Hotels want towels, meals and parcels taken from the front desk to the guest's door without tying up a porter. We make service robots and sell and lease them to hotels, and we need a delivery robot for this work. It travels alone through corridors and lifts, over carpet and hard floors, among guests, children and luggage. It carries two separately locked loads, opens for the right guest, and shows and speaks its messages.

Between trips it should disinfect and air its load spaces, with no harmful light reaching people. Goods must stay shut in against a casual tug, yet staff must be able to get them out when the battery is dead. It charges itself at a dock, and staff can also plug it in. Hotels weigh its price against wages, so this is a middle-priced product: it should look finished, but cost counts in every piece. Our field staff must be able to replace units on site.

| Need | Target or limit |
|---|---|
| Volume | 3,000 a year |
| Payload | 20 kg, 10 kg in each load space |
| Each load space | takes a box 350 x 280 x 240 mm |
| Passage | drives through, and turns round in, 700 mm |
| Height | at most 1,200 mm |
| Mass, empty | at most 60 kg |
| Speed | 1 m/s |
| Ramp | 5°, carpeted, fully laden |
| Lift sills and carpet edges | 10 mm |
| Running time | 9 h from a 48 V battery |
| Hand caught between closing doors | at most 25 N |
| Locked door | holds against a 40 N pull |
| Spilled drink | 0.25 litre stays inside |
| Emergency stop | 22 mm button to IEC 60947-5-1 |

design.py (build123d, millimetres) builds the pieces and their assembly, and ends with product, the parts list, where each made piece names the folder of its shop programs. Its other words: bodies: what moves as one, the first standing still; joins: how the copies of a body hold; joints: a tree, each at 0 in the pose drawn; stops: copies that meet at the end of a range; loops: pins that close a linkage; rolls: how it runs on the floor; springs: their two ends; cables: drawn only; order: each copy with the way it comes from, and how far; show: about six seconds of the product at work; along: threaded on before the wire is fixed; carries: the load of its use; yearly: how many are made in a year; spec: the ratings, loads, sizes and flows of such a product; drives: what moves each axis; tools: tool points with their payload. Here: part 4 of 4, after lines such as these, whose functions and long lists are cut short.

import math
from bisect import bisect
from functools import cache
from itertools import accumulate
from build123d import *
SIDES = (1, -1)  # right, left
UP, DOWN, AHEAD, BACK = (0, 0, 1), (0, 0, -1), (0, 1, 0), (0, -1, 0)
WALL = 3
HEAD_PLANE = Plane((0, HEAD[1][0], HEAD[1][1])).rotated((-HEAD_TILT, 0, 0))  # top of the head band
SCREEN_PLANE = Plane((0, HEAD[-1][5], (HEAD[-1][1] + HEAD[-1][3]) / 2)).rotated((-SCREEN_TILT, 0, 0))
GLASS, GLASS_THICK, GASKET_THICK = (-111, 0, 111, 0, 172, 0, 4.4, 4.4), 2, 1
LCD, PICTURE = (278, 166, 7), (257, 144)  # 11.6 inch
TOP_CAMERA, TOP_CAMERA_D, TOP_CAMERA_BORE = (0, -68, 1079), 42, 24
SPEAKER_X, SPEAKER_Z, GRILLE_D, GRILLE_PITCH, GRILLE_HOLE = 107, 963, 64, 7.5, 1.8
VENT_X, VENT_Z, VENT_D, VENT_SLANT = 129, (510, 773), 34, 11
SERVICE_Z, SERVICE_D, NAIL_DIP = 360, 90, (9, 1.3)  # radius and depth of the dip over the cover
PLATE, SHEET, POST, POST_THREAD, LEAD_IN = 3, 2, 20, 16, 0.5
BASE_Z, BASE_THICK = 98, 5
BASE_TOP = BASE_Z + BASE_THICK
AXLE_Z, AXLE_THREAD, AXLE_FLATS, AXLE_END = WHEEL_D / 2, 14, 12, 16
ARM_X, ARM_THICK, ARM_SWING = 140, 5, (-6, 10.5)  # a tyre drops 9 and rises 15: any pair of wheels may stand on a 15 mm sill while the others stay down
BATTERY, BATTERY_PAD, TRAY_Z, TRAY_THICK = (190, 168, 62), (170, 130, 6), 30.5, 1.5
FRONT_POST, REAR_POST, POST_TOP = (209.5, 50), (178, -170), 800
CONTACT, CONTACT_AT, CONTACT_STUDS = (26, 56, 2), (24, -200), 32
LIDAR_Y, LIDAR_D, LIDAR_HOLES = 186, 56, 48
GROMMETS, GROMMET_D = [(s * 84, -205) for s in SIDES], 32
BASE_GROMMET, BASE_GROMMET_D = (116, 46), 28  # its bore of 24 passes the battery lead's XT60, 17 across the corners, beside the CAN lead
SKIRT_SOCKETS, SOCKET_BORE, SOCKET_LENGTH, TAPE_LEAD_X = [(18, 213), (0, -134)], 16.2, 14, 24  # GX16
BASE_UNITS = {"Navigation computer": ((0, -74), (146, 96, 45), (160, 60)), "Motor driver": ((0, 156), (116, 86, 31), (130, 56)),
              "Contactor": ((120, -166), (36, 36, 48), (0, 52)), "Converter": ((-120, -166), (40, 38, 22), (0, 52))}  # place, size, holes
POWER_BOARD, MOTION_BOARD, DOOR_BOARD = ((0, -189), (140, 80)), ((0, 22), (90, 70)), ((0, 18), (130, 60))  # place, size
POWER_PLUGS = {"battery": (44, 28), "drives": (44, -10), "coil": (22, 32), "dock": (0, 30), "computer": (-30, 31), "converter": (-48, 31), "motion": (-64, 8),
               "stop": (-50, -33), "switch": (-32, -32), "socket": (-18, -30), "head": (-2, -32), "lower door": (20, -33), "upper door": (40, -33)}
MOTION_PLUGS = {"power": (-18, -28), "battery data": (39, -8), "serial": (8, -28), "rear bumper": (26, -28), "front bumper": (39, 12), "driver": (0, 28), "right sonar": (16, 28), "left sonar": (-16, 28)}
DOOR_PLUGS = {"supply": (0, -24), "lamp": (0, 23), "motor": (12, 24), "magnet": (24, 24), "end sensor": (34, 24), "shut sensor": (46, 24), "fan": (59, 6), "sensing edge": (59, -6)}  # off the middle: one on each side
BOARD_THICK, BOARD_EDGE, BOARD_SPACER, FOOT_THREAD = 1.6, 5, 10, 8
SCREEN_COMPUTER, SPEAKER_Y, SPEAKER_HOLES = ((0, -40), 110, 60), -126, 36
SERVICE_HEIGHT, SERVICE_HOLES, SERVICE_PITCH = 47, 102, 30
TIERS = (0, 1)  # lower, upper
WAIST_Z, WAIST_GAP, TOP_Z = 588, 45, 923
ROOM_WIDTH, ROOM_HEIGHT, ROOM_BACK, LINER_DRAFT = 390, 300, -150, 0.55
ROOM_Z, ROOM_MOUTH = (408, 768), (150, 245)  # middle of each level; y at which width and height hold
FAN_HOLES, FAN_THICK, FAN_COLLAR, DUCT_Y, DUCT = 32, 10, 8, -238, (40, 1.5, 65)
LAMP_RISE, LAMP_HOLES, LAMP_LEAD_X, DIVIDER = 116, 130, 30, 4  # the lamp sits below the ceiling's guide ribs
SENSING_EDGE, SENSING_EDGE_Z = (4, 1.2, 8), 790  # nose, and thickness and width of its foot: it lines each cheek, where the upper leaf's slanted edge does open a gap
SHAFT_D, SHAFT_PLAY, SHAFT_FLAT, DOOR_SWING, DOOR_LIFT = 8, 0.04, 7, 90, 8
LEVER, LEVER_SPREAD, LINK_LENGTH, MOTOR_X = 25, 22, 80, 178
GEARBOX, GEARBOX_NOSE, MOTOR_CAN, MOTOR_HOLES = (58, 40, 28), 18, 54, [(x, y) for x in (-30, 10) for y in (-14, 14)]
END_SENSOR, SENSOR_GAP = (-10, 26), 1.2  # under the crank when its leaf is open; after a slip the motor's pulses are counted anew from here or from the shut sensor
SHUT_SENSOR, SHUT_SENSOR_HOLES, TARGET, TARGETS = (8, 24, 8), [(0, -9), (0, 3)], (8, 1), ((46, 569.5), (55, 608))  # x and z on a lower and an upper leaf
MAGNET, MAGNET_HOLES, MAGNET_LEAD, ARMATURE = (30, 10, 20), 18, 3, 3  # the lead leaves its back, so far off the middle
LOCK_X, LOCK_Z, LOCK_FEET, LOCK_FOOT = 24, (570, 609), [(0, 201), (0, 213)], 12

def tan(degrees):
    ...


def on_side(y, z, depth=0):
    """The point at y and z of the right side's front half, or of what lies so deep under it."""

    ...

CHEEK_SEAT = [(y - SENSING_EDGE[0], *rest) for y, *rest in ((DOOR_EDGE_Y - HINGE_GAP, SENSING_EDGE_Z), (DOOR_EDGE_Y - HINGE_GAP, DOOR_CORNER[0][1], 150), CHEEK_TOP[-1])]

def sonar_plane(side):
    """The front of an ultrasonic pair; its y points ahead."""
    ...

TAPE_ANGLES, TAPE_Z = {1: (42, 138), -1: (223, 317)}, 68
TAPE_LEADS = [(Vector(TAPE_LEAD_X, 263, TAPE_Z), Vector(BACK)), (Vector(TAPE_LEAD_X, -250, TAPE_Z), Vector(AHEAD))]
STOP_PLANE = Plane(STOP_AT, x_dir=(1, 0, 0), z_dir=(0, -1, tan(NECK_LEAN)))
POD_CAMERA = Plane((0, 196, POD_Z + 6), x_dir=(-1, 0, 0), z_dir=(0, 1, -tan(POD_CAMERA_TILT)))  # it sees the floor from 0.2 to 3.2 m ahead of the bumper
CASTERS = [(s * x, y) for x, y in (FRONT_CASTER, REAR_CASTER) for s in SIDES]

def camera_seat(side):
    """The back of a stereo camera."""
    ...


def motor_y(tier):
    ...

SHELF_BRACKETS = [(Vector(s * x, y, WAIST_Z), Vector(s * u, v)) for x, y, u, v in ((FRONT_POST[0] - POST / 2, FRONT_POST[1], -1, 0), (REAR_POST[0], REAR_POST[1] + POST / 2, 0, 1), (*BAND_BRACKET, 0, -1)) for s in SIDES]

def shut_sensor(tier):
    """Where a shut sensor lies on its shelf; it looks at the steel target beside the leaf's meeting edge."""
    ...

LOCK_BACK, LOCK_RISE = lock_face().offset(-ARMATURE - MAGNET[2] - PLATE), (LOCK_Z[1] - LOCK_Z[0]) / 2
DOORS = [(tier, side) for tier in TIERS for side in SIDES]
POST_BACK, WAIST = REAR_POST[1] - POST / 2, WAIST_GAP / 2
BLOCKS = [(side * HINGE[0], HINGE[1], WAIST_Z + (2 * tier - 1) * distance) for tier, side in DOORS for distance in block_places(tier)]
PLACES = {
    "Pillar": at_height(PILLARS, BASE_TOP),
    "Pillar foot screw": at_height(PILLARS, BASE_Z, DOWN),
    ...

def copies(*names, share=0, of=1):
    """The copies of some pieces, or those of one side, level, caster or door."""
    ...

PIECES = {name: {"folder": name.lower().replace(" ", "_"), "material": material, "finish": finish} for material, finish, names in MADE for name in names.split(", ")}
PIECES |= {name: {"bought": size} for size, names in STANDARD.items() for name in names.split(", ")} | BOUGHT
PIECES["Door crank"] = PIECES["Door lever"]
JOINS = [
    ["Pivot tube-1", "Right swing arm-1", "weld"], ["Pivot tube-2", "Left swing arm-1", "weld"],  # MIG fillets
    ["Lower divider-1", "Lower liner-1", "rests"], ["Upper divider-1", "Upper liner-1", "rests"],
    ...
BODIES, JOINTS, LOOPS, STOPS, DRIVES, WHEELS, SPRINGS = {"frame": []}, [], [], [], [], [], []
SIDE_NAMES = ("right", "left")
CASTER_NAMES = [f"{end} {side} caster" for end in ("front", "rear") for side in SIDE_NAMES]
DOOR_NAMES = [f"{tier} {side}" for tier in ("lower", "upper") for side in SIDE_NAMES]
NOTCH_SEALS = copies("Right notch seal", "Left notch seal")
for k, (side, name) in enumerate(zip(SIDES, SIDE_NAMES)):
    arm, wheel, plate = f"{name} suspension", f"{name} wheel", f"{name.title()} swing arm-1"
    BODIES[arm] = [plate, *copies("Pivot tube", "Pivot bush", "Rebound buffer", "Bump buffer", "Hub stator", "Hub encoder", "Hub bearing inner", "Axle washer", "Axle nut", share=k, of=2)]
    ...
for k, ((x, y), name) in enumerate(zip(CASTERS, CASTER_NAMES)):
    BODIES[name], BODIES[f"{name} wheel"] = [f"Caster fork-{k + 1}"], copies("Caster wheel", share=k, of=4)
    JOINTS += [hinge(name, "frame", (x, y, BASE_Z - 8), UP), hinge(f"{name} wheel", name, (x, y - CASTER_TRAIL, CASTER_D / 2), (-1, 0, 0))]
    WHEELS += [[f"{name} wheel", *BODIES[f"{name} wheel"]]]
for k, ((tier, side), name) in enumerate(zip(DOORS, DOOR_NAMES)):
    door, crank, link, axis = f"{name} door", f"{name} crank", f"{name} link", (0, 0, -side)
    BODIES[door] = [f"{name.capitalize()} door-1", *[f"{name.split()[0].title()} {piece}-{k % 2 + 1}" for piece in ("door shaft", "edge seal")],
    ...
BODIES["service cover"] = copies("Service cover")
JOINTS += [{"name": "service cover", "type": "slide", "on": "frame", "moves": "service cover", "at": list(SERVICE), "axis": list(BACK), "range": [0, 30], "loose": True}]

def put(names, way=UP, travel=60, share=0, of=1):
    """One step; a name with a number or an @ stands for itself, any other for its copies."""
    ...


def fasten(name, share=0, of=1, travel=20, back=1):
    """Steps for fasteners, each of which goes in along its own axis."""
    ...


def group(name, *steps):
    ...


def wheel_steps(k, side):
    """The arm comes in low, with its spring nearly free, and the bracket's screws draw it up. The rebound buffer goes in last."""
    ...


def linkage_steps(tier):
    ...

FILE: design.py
def door_steps(k):
    """One door at a time comes from the side, a little ajar, and enters its lever, which is held at the open side of the waist."""
    (tier, side), name, one = DOORS[k], DOOR_NAMES[k], dict(share=k, of=4)
    far, near, (shaft, seal) = (0, 0, 2 * tier - 1), (0, 0, 1 - 2 * tier), BODIES[f"{name} door"][1:3]
    ends = [step for n, way in ((2 * k + 1, near), (2 * k + 2, far))
            for step in (group(f"block {n}", put(f"Hinge block-{n}", None), put(f"Hinge bush-{n}", way)), put(f"@block {n}", way),
                         group(f"door arm {n}", put(f"Door arm-{n}", None), put(f"Stop pin-{n}", way)), put(f"@door arm {n}", way))]
    return [group(f"{name} door", put(shaft, None), *ends, put("Shaft sleeve", near, **one), put("Arm clip", BACK, 20, **one), put(f"{name.capitalize()} door", (side, 1, 0)),
                  *fasten("Door screw", travel=10, **one), put("Door armature, Sensor target", BACK, 20, **one), put(seal, (-side, 0, 0), 20), *[put(NOTCH_SEALS[k % 2], BACK, 20)] * tier),
            {"put": [f"@{name} door"], "turn": {"at": list(BLOCKS[2 * k]), "axis": [0, 0, -side], "angle": 0.15}, "path": [[0, 0, far[2] * DOOR_LIFT], [0, 2, 0], [40 * side, 0, 0], [0, 300, 0]]},
            *fasten("Block screw", travel=35, **one), put("Lever clip", (side, 0, 0), 30, **one)]


def liner_steps(tier, name):
    one = dict(share=tier, of=2)
    return [group(name.lower(), put(name, None), put("Fan", BACK, **one), *fasten("Fan screw", **one), put("Germicidal lamp", AHEAD, 420, **one), *fasten("Lamp screw", **one),
                  put(name.replace("liner", "divider"), AHEAD, 420), put(name.replace("liner", "sill seal"), AHEAD, 120)),
            put(f"@{name.lower()}", AHEAD, 460), *fasten("Liner screw", **one)]


def rail_steps(tier, *more):
    one = dict(share=tier, of=2)
    return [group(f"rail {tier}", put("Back rail", None, **one), put("Rail standoff", AHEAD, **one), put("Door board, Cable saddle", BACK, **one), *fasten("Door board screw", **one), *more),
            put(f"@rail {tier}", BACK, 100), *fasten("Rail screw", **one)]


# Service: casters from below; battery with the skirt lowered and its two plugs drawn; sensors and motor driver with skirt and base cover off; power and door boards with the rear shell off;
# computer, motion board and door motors with a liner drawn out; head units with cap and screen lifted off as one, by four screws in the upper room's ceiling.
# Release: the main switch behind the service cover, or a flat battery, lets all four magnets go. A fingertip in the laser slot or in the notch under the pod then draws a leaf open
# against its clutch, whatever state its motor and board are in. The plugs and the harness go in with their units
ORDER = [
    put("Base plate", None), put("Base grommet"), put("Skirt socket", DOWN), put("Skirt socket nut"), put("Pillar"), *fasten("Pillar foot screw"), put("Bumper stay", DOWN), *fasten("Stay screw", travel=60),
    put("Caster plate, Caster fork, Caster wheel", DOWN), *[step for k in range(len(CASTERS)) for step in fasten("Caster screw", k, len(CASTERS), 10)],
    put(", ".join(BASE_UNITS), UP, 160), *fasten("Unit screw"), put("Board standoff"), put("Power board, Motion board", UP, 160), *fasten("Board screw"),
    *wheel_steps(0, 1), *wheel_steps(1, -1), put("Base standoff"),
    *[group(f"camera {k}", put("Camera bracket", None, share=k, of=2), *fasten("Stereo camera", k, 2), *fasten("Camera screw", k, 2, 10)) for k in range(2)],
    group("deck", put("Sensor deck", None), put("Lidar, Sonar, Slot shroud", UP, 100), put("@camera 0"), put("@camera 1"), *fasten("Sensor screw"), *fasten("Deck bracket screw")),
    put("@deck", UP, 110), *fasten("Deck screw"),
    group("cabinet frame", put("Floor plate", None), put("Front post, Rear post, Floor grommet, Floor pad, Floor middle pad, Hatch seal"), *fasten("Post foot screw"), put("Slot nut", UP, 520)),
    put("@cabinet frame"), *fasten("Pillar top screw"),
    *rail_steps(0, group("service panel", put("Service bracket", None), put("Main switch, Charge socket", BACK), put("Charge socket nut", AHEAD)), put("@service panel", BACK), *fasten("Service screw")),
    *liner_steps(0, "Lower liner"),
    group("waist", *linkage_steps(1), group("lock", put("Lock bracket", None), *fasten("Door magnet"), *fasten("Magnet screw")), put("@lock", AHEAD, 100), *fasten("Lock bracket screw", of=2),
          group("band", put("Waist band", None), put("Shelf bracket", BACK, 160, share=2, of=3), *fasten("Band screw")), put("@band", AHEAD, 170), put("Shelf screw-5, Shelf screw-6", DOWN),
          put("Waist spacer"), *fasten("Spacer screw", of=2), group("upper shelf", *linkage_steps(0)), put("@upper shelf", BACK, 450), *[put(f"Shelf bracket-{k + 1}", -way) for k, (_, way) in enumerate(SHELF_BRACKETS[:4])],
          put("Shelf screw", DOWN, of=3), put("Shelf screw", share=1, of=2), *fasten("Spacer screw", 1, 2), *fasten("Lock bracket screw", 1, 2), put("Shelf pad, Shelf middle pad")),
    put("@waist", UP, 260), *fasten("Bracket screw", travel=30), *door_steps(0), *door_steps(1), *rail_steps(1),
    *liner_steps(1, "Upper liner"),
    group("head floor", put("Top plate", None), *fasten("Cheek nut"), put("Pod camera", POD_CAMERA.z_dir), *fasten("Pod camera screw"), put("Rear neck bracket, Side neck bracket, Speaker, Screen computer, Antenna"),
          *fasten("Head bracket screw", 1, 2), *fasten("Head unit screw")),
    put("@head floor", UP, 140), *fasten("Post top screw"), *door_steps(2), *door_steps(3),
    put("Camera pod", AHEAD, 80), *fasten("Pod screw"),
    *[group(f"{name} side", put(f"{name.title()} shell", None), put(f"{name.title()} sensing edge", (-side, 0, 0))) for side, name in zip(SIDES, SIDE_NAMES)],
    put("@right side", (1, 0, 0), 80), put("@left side", (-1, 0, 0), 80), *fasten("Side screw"), *fasten("Side boss screw", travel=28), *fasten("Side foot screw"), *fasten("Cheek screw"),
    group("back", put("Rear shell", None), put("Vent duct", AHEAD, 100), put("Duct seal", AHEAD)), put("@back", BACK, 130), *fasten("Rear screw", travel=70),
    group("nose", put("Base cover", None), put("Cover standoff", DOWN, 110), *fasten("Cover screw")), put("@nose", AHEAD, 340), *fasten("Cover foot screw"),
    group("battery", put("Battery tray", None), put("Battery", UP, 80), put("Battery pad")), put("@battery", DOWN, 110), *fasten("Tray screw"),
    group("contacts", put("Charging contact", None), put("Contact stud", DOWN)),
    group("skirt", put("Skirt", None), put("@contacts", DOWN), put("Contact nut", UP, 80), put("Terminal nut", UP, 80),
          put("Front tape switch", AHEAD), put("Front bumper", AHEAD, 130), put("Rear tape switch", BACK), put("Rear bumper", BACK, 130)),
    put("@skirt", DOWN, 110), *fasten("Skirt screw", travel=85),
    group("neck", put("Neck", None), put("Stop guard", STOP_PLANE.z_dir), put("Stop button", STOP_PLANE.z_dir), put("Stop button nut", -STOP_PLANE.z_dir),
          put("Head band", HEAD_PLANE.z_dir)),
    {"put": ["@neck"], "path": [[0, -90, 85], [0, 0, 150]]}, *fasten("Head screw"),
    group("head", put("Head cap", None), put("Head bracket", DOWN, 110), *fasten("Cap screw", travel=50), put("Top camera"),
          put("Screen gasket", SCREEN_PLANE.z_dir), put("Screen glass, Display", SCREEN_PLANE.z_dir)),
    put("@head", UP, 160), *fasten("Head bracket screw", of=2, travel=14), put("Vent cap, Service cover", BACK, 30),
]


# ================================================================ harness
def cable(d, finish, *corners, start="frame", carried=1):
    """A cable along corners, each of which is rounded to four diameters where there is room. The body at its start carries its first points."""
    points = [Vector(corner) for corner in corners]
    legs = [b - a for a, b in zip(points, points[1:])]
    room = [leg.length * (0.95 if k in (0, len(legs) - 1) else 0.48) for k, leg in enumerate(legs)]
    marks = [(points[0], legs[0])]
    for k, (before, after) in enumerate(zip(legs, legs[1:])):
        reach = min(4 * d * tan(before.get_angle(after) / 2) + 2, room[k], room[k + 1])
        marks += [(points[k + 1] - before.normalized() * reach, before), (points[k + 1] + after.normalized() * reach, after)]
    marks.append((points[-1], legs[-1]))
    return {"d": d, "finish": finish, "through": [[start if k < carried else "frame", list(point), list(way.normalized())] for k, (point, way) in enumerate(marks)]}


def upright(point, z):
    """From a point straight up or down to a height."""
    return [tuple(point), (*tuple(point)[:2], z)]


def from_board(name, z):
    """From a plug on the power or the motion board up to a height."""
    (x, y), (u, v) = (POWER_BOARD[0], POWER_PLUGS[name]) if name in POWER_PLUGS else (MOTION_BOARD[0], MOTION_PLUGS[name])
    return upright((x + u, y + v, BASE_TOP + BOARD_SPACER + BOARD_THICK), z)


def riser(name, side, lane, z):
    """From the power board through a floor grommet up to a height."""
    return [*from_board(name, 160), *upright(Vector(*GROMMETS[side < 0], 225) + lane, z)]


def from_battery(lane, z):
    """From the battery's sockets through the base grommet up to a height."""
    start = BATTERY_PLUG + (0, lane)
    return [start, *upright((BASE_GROMMET[0] + 7.5, start.Y, start.Z), z)]


def from_door_board(tier, plug, y):
    x, face, z = (PLACES["Door board"][tier] * Pos(*plug, BOARD_THICK)).position
    return [(x, face, z), (x, y, z)]


POWER, SIGNAL, DATA = "red rubber", "black rubber", "grey rubber"
FRONT_SOCKET, REAR_SOCKET = (Vector(*place, BASE_Z + SOCKET_LENGTH) for place in SKIRT_SOCKETS)
FRONT_PLUG, REAR_PLUG = (Vector(*place, BASE_Z + 7) for place in SKIRT_SOCKETS)
BATTERY_PLUG = Vector(BATTERY[0] / 2 + 6, BASE_GROMMET[1], TRAY_Z + TRAY_THICK + 28)
CONTACTOR_PLUG = Vector(*BASE_UNITS["Contactor"][0], 156)
HEAD_PLUG_Z = TOP_Z + 16
CABLES = [
    cable(7, POWER, *from_battery(2, 208), *from_board("battery", 208)[::-1]),
    cable(3, DATA, *from_battery(-4, 180), *from_board("battery data", 180)[::-1]),
    cable(7, POWER, *from_board("drives", 195), *upright(CONTACTOR_PLUG - (6, 0), 195)[::-1]),
    cable(7, POWER, *upright(CONTACTOR_PLUG + (6, 0), 186), (28, -50, 186), (28, 78, 186), (28, 78, 121), (28, 107, 121)),
    cable(3, SIGNAL, *from_board("coil", 175), *upright(CONTACTOR_PLUG + (-12, 12, -5), 175)[::-1]),
    cable(6, POWER, *from_board("converter", 162), *upright((*BASE_UNITS["Converter"][0], 129), 162)[::-1]),
    cable(4, POWER, *from_board("computer", 131), (POWER_PLUGS["computer"][0], -126, 131)),
    cable(5, DATA, *from_board("motion", 178), *from_board("power", 178)[::-1]),
    cable(3, DATA, *from_board("serial", 131), (MOTION_PLUGS["serial"][0], -22, 131)),
    cable(3, DATA, *from_board("driver", 132), (0, 88, 121), (0, 107, 121)),
    cable(4, DATA, (-45, -22, 131), (-45, 0, 131), (-45, 30, 172), (-45, LIDAR_Y - 35, 172), (-8, LIDAR_Y - 35, 172)),
    cable(3, SIGNAL, *from_board("front bumper", 143), *upright(FRONT_SOCKET, 143)[::-1]),
    cable(3, SIGNAL, *from_board("rear bumper", 165), *upright(REAR_SOCKET + (0, 3), 165)[::-1]),
    cable(3.5, POWER, *from_board("dock", 140), *upright(REAR_SOCKET - (0, 1), 140)[::-1]),
    # The skirt's leads lie in loops, long enough to reach their plugs with the skirt lowered.
    cable(3, SIGNAL, *upright(FRONT_PLUG, 38), *upright((TAPE_LEAD_X, 178, 38), TAPE_Z), TAPE_LEADS[0][0]),
    cable(3, SIGNAL, *upright(REAR_PLUG + (0, 3), 38), *upright((0, -165, 38), 88), *upright((TAPE_LEAD_X, -222, 88), TAPE_Z), TAPE_LEADS[1][0]),
    cable(4, POWER, *riser("switch", 1, (-6, 6), 300), *upright((-SERVICE_PITCH / 2, -196, 300), SERVICE_Z), (-SERVICE_PITCH / 2, -213, SERVICE_Z)),
    cable(4, POWER, *riser("socket", 1, (0, 0), 285), *upright((SERVICE_PITCH / 2, -199, 285), SERVICE_Z), (SERVICE_PITCH / 2, -216, SERVICE_Z)),
    cable(5, POWER, *riser("head", 1, (6, 6), 820), *upright((37, -176, 880), HEAD_PLUG_Z), (37, -84, HEAD_PLUG_Z)),
    cable(4, DATA, (-56, -126, 131), *upright((-56, -144, 131), 185), *upright(Vector(*GROMMETS[1], 225) + (6, 6), 820), *upright((-37, -176, 880), HEAD_PLUG_Z), (-37, -84, HEAD_PLUG_Z)),
    cable(4, SIGNAL, *riser("stop", -1, (-6, 0), 835), *upright((-55, -174, 885), 945), (-34, -134, 992), (-10.5, -134, 992)),
    cable(4, DATA, (20, 4, HEAD_PLUG_Z), (20, 25, HEAD_PLUG_Z), SCREEN_PLANE.from_local_coords((20, 0, -GLASS_THICK - LCD[2]))),
    cable(3, DATA, (0, 4, HEAD_PLUG_Z), (0, 110, HEAD_PLUG_Z), POD_CAMERA.offset(-15).origin, POD_CAMERA.origin),
    cable(3, DATA, (0, -84, HEAD_PLUG_Z), *upright((0, -100, HEAD_PLUG_Z), 975), *upright(Vector(TOP_CAMERA) - (0, 0, 18), 1020)[::-1]),
    cable(2, SIGNAL, (-40, 4, HEAD_PLUG_Z), (-40, 50, HEAD_PLUG_Z), (-104, 50, HEAD_PLUG_Z)),
]
for side, name in zip(SIDES, SIDE_NAMES):
    seat, sonar = camera_seat(side), sonar_plane(side)
    CABLES += [
        cable(5, SIGNAL, (side * (ARM_X + ARM_THICK - AXLE_END), 0, AXLE_Z), *upright((side * 109, 0, AXLE_Z), 170), (side * 84, 78, 160), *upright((side * 42, 78, 160), 121), (side * 42, 107, 121),
              start=f"{name} suspension", carried=4),  # the lead rises with its arm through the base plate's notch, and the bow above takes up the travel
        cable(3, POWER, *upright(REAR_PLUG + (side * 3, -2), 50), *upright((side * 12, -208, 50), 80), *upright((side * CONTACT_AT[0], CONTACT_AT[1] + CONTACT_STUDS / 2, 80), 36)),
        cable(3, DATA, (side * 38, -22, 131), (side * 38, -2, 131), (side * 38, 24, 196), (side * 48, 130, 184), seat.offset(-25).origin, seat.origin),
        cable(3, SIGNAL, *from_board(f"{name} sonar", 163), (side * 16, 110, 163), (side * 98, 185, 163), *[sonar.from_local_coords((side * 10, y, -5)) for y in (-46, -28)]),
        cable(2.5, SIGNAL, (side * 46, -84, HEAD_PLUG_Z), (side * 46, SPEAKER_Y, HEAD_PLUG_Z), (side * (SPEAKER_X - 30), SPEAKER_Y, HEAD_PLUG_Z)),
        cable(2, SIGNAL, (side * 65, -70, HEAD_PLUG_Z), (side * 119, -70, HEAD_PLUG_Z)),
    ]
for tier in TIERS:
    supply, lamp_z = from_door_board(tier, DOOR_PLUGS["supply"], -211), ROOM_Z[tier] + LAMP_RISE
    CABLES += [cable(5, POWER, *riser(("lower door", "upper door")[tier], 1, (12 * tier - 6, -6), supply[0][2]), *supply[::-1]),
               cable(3, SIGNAL, *from_door_board(tier, DOOR_PLUGS["lamp"], -204), (LAMP_LEAD_X, -196, lamp_z), (LAMP_LEAD_X, ROOM_BACK, lamp_z))]

for tier, side in DOORS:
    out, y = 2 * tier - 1, motor_y(tier)
    plugs = {name: (-out * side * u, v) for name, (u, v) in DOOR_PLUGS.items()}  # the upper board stands on its head
    fan_y, can_end = ROOM_BACK - WALL - FAN_COLLAR - FAN_THICK / 2, MOTOR_X + GEARBOX_NOSE - GEARBOX[0] - MOTOR_CAN
    CABLES += [cable(2.5, SIGNAL, *from_door_board(tier, plugs["fan"], -203), *[(side * u, v, VENT_Z[tier]) for u, v in ((68, -203), (68, fan_y), (VENT_X - 20, fan_y))])]
    (u, v), sensor = END_SENSOR, shut_sensor(tier)
    lanes = {name: DOOR_PLUGS[name][0] + 5 * tier for name in ("motor", "end sensor")} | {"shut sensor": sensor.X, "magnet": LOCK_X}
    lead = LOCK_BACK.from_local_coords((-LOCK_X, out * (LOCK_RISE - MAGNET_LEAD), PLATE))
    ends = [("motor", 4, 8, [(lanes["motor"], y), (can_end, y)]), ("end sensor", 3, 16, [(lanes["end sensor"], y + v), (MOTOR_X + u - 5, y + v)]),
            ("shut sensor", 3, SHUT_SENSOR[2] / 2 - WAIST, [(sensor.X, sensor.Y - SHUT_SENSOR[1] / 2)]), ("magnet", 2.5, out * (WAIST_Z - lead.Z), [(lead.X, lead.Y)])]
    for name, d, depth, end in ends:
        CABLES += [cable(d, SIGNAL, *from_door_board(tier, plugs[name], -210), *[(side * x, along, WAIST_Z - out * depth) for x, along in [(lanes[name], -210), *end]])]
for side in SIDES:  # a sensing edge's lead passes over the posts, behind the side shell
    y, z = CHEEK_SEAT[0][0] - SENSING_EDGE[2], POST_TOP + 8
    route = [(DOOR_PLUGS["sensing edge"][0], -220, z), (150, -220, z), (203, -160, z), (212, y - 25, z), on_side(y, z, WALL + SENSING_EDGE[1])]
    CABLES += [cable(2, SIGNAL, *from_door_board(1, (-side * route[0][0], DOOR_PLUGS["sensing edge"][1]), route[0][1]), *[(side * u, v, w) for u, v, w in route])]

product = {
    "name": "Hotel delivery robot",
    "yearly": 3000,
    "pieces": PIECES,
    "bodies": BODIES,
    "joins": JOINS,
    "joints": JOINTS,
    "loops": LOOPS,
    "stops": STOPS,
    "springs": SPRINGS,
    "drives": DRIVES,
    "rolls": {"along": list(AHEAD), "wheels": WHEELS},
    "tools": [{"on": liner_copy, "at": [0, 20, z - ROOM_HEIGHT / 2], "payload_kg": 10} for liner_copy, z in zip(copies("Lower liner", "Upper liner"), ROOM_Z)],
    "carries": [{"on": [liner_copy], "newtons": 100} for liner_copy in copies("Lower liner", "Upper liner")],
    # Rails: 48 V from the battery, fused at 20 A; behind the main switch and a 5 A fuse, 24 V 3 A from the converter and 12 V 4 A and 5 V 1 A from the power board.
    # Dock contacts and charge socket feed the battery through a diode each, so they are dead until a charger stands on them. The motion board reads their voltages and the pack's
    # through dividers, and the pack's charge, current and temperature over CAN; it does not drive while the socket is live. The charger gives 54.6 V and 3.5 A.
    # Hub motors: contactor, 2 x 2.5 mm2 to the motor driver (15 A peak a side), one lead through each axle with the Hall sensors and the encoder.
    # The wheels have no brake of their own: the driver stops and holds them, and with the contactor open its relay shorts the windings, so that the robot only creeps on a slope.
    # Stop button: one contact breaks the 24 V of the contactor's coil, the door bridges and the lamps (1.1 A), and so cuts all six drives; the other breaks the motor driver's
    # hardware enable and tells the motion board, which finds a welded contactor by the driver's bus voltage. Its lead comes down through the left grommet.
    # After a stop, shut leaves stay locked, and any other leaf is free to be pushed open.
    # Tape switches: one lead each through a skirt socket to an analogue input of the motion board, which reads 2.1 V at rest, 0 when touched and 3.3 with a broken lead.
    # Either stops the wheels, and the driver goes on holding them. Sonars (RS485) and the motor driver (CAN, enable): one lead each to the motion board.
    # Lidar (12 V) and the two stereo cameras (USB): one lead each to the navigation computer (12 V), whose network lead climbs to the screen computer.
    # Each door board (24 V, the stop button's 24 V and CAN, through the right grommet): two door motors with their encoders (H-bridges limited to 0.18 A), two magnets, two end sensors,
    # two shut sensors, two fans and the lamp, one lead each. The upper one also reads the two sensing edges, and reverses a leaf when one is touched or its lead is broken.
    # It closes its leaves slowly, on no more than 0.8 N m.
    # On each board two headers are alike only where their leads may change places without harm, and each has its name printed beside it.
    # Screen computer (12 V): display, pod camera, top camera, two speakers and three antennas, one lead each.
    "cables": CABLES,
    "order": ORDER,
    "show": [
        {"move": {"roll": 500}, "seconds": 1.6},
        {"move": {f"{name} crank": DOOR_SWING for name in DOOR_NAMES[2:]}, "seconds": 1.2},
        {"move": {f"{name} crank": DOOR_SWING for name in DOOR_NAMES[:2]}, "seconds": 1.2},
        {"move": {f"{name} crank": 0 for name in DOOR_NAMES}, "seconds": 1.2},
        {"move": {"roll": 400, **{name: 180 for name in CASTER_NAMES}}, "seconds": 0.6},
        {"move": {"roll": 0}, "seconds": 1.2},
    ],
    "spec": {"size": [459, 549, 1081], "grams": 48000, "volts": 48, "run_hours": 9},
}
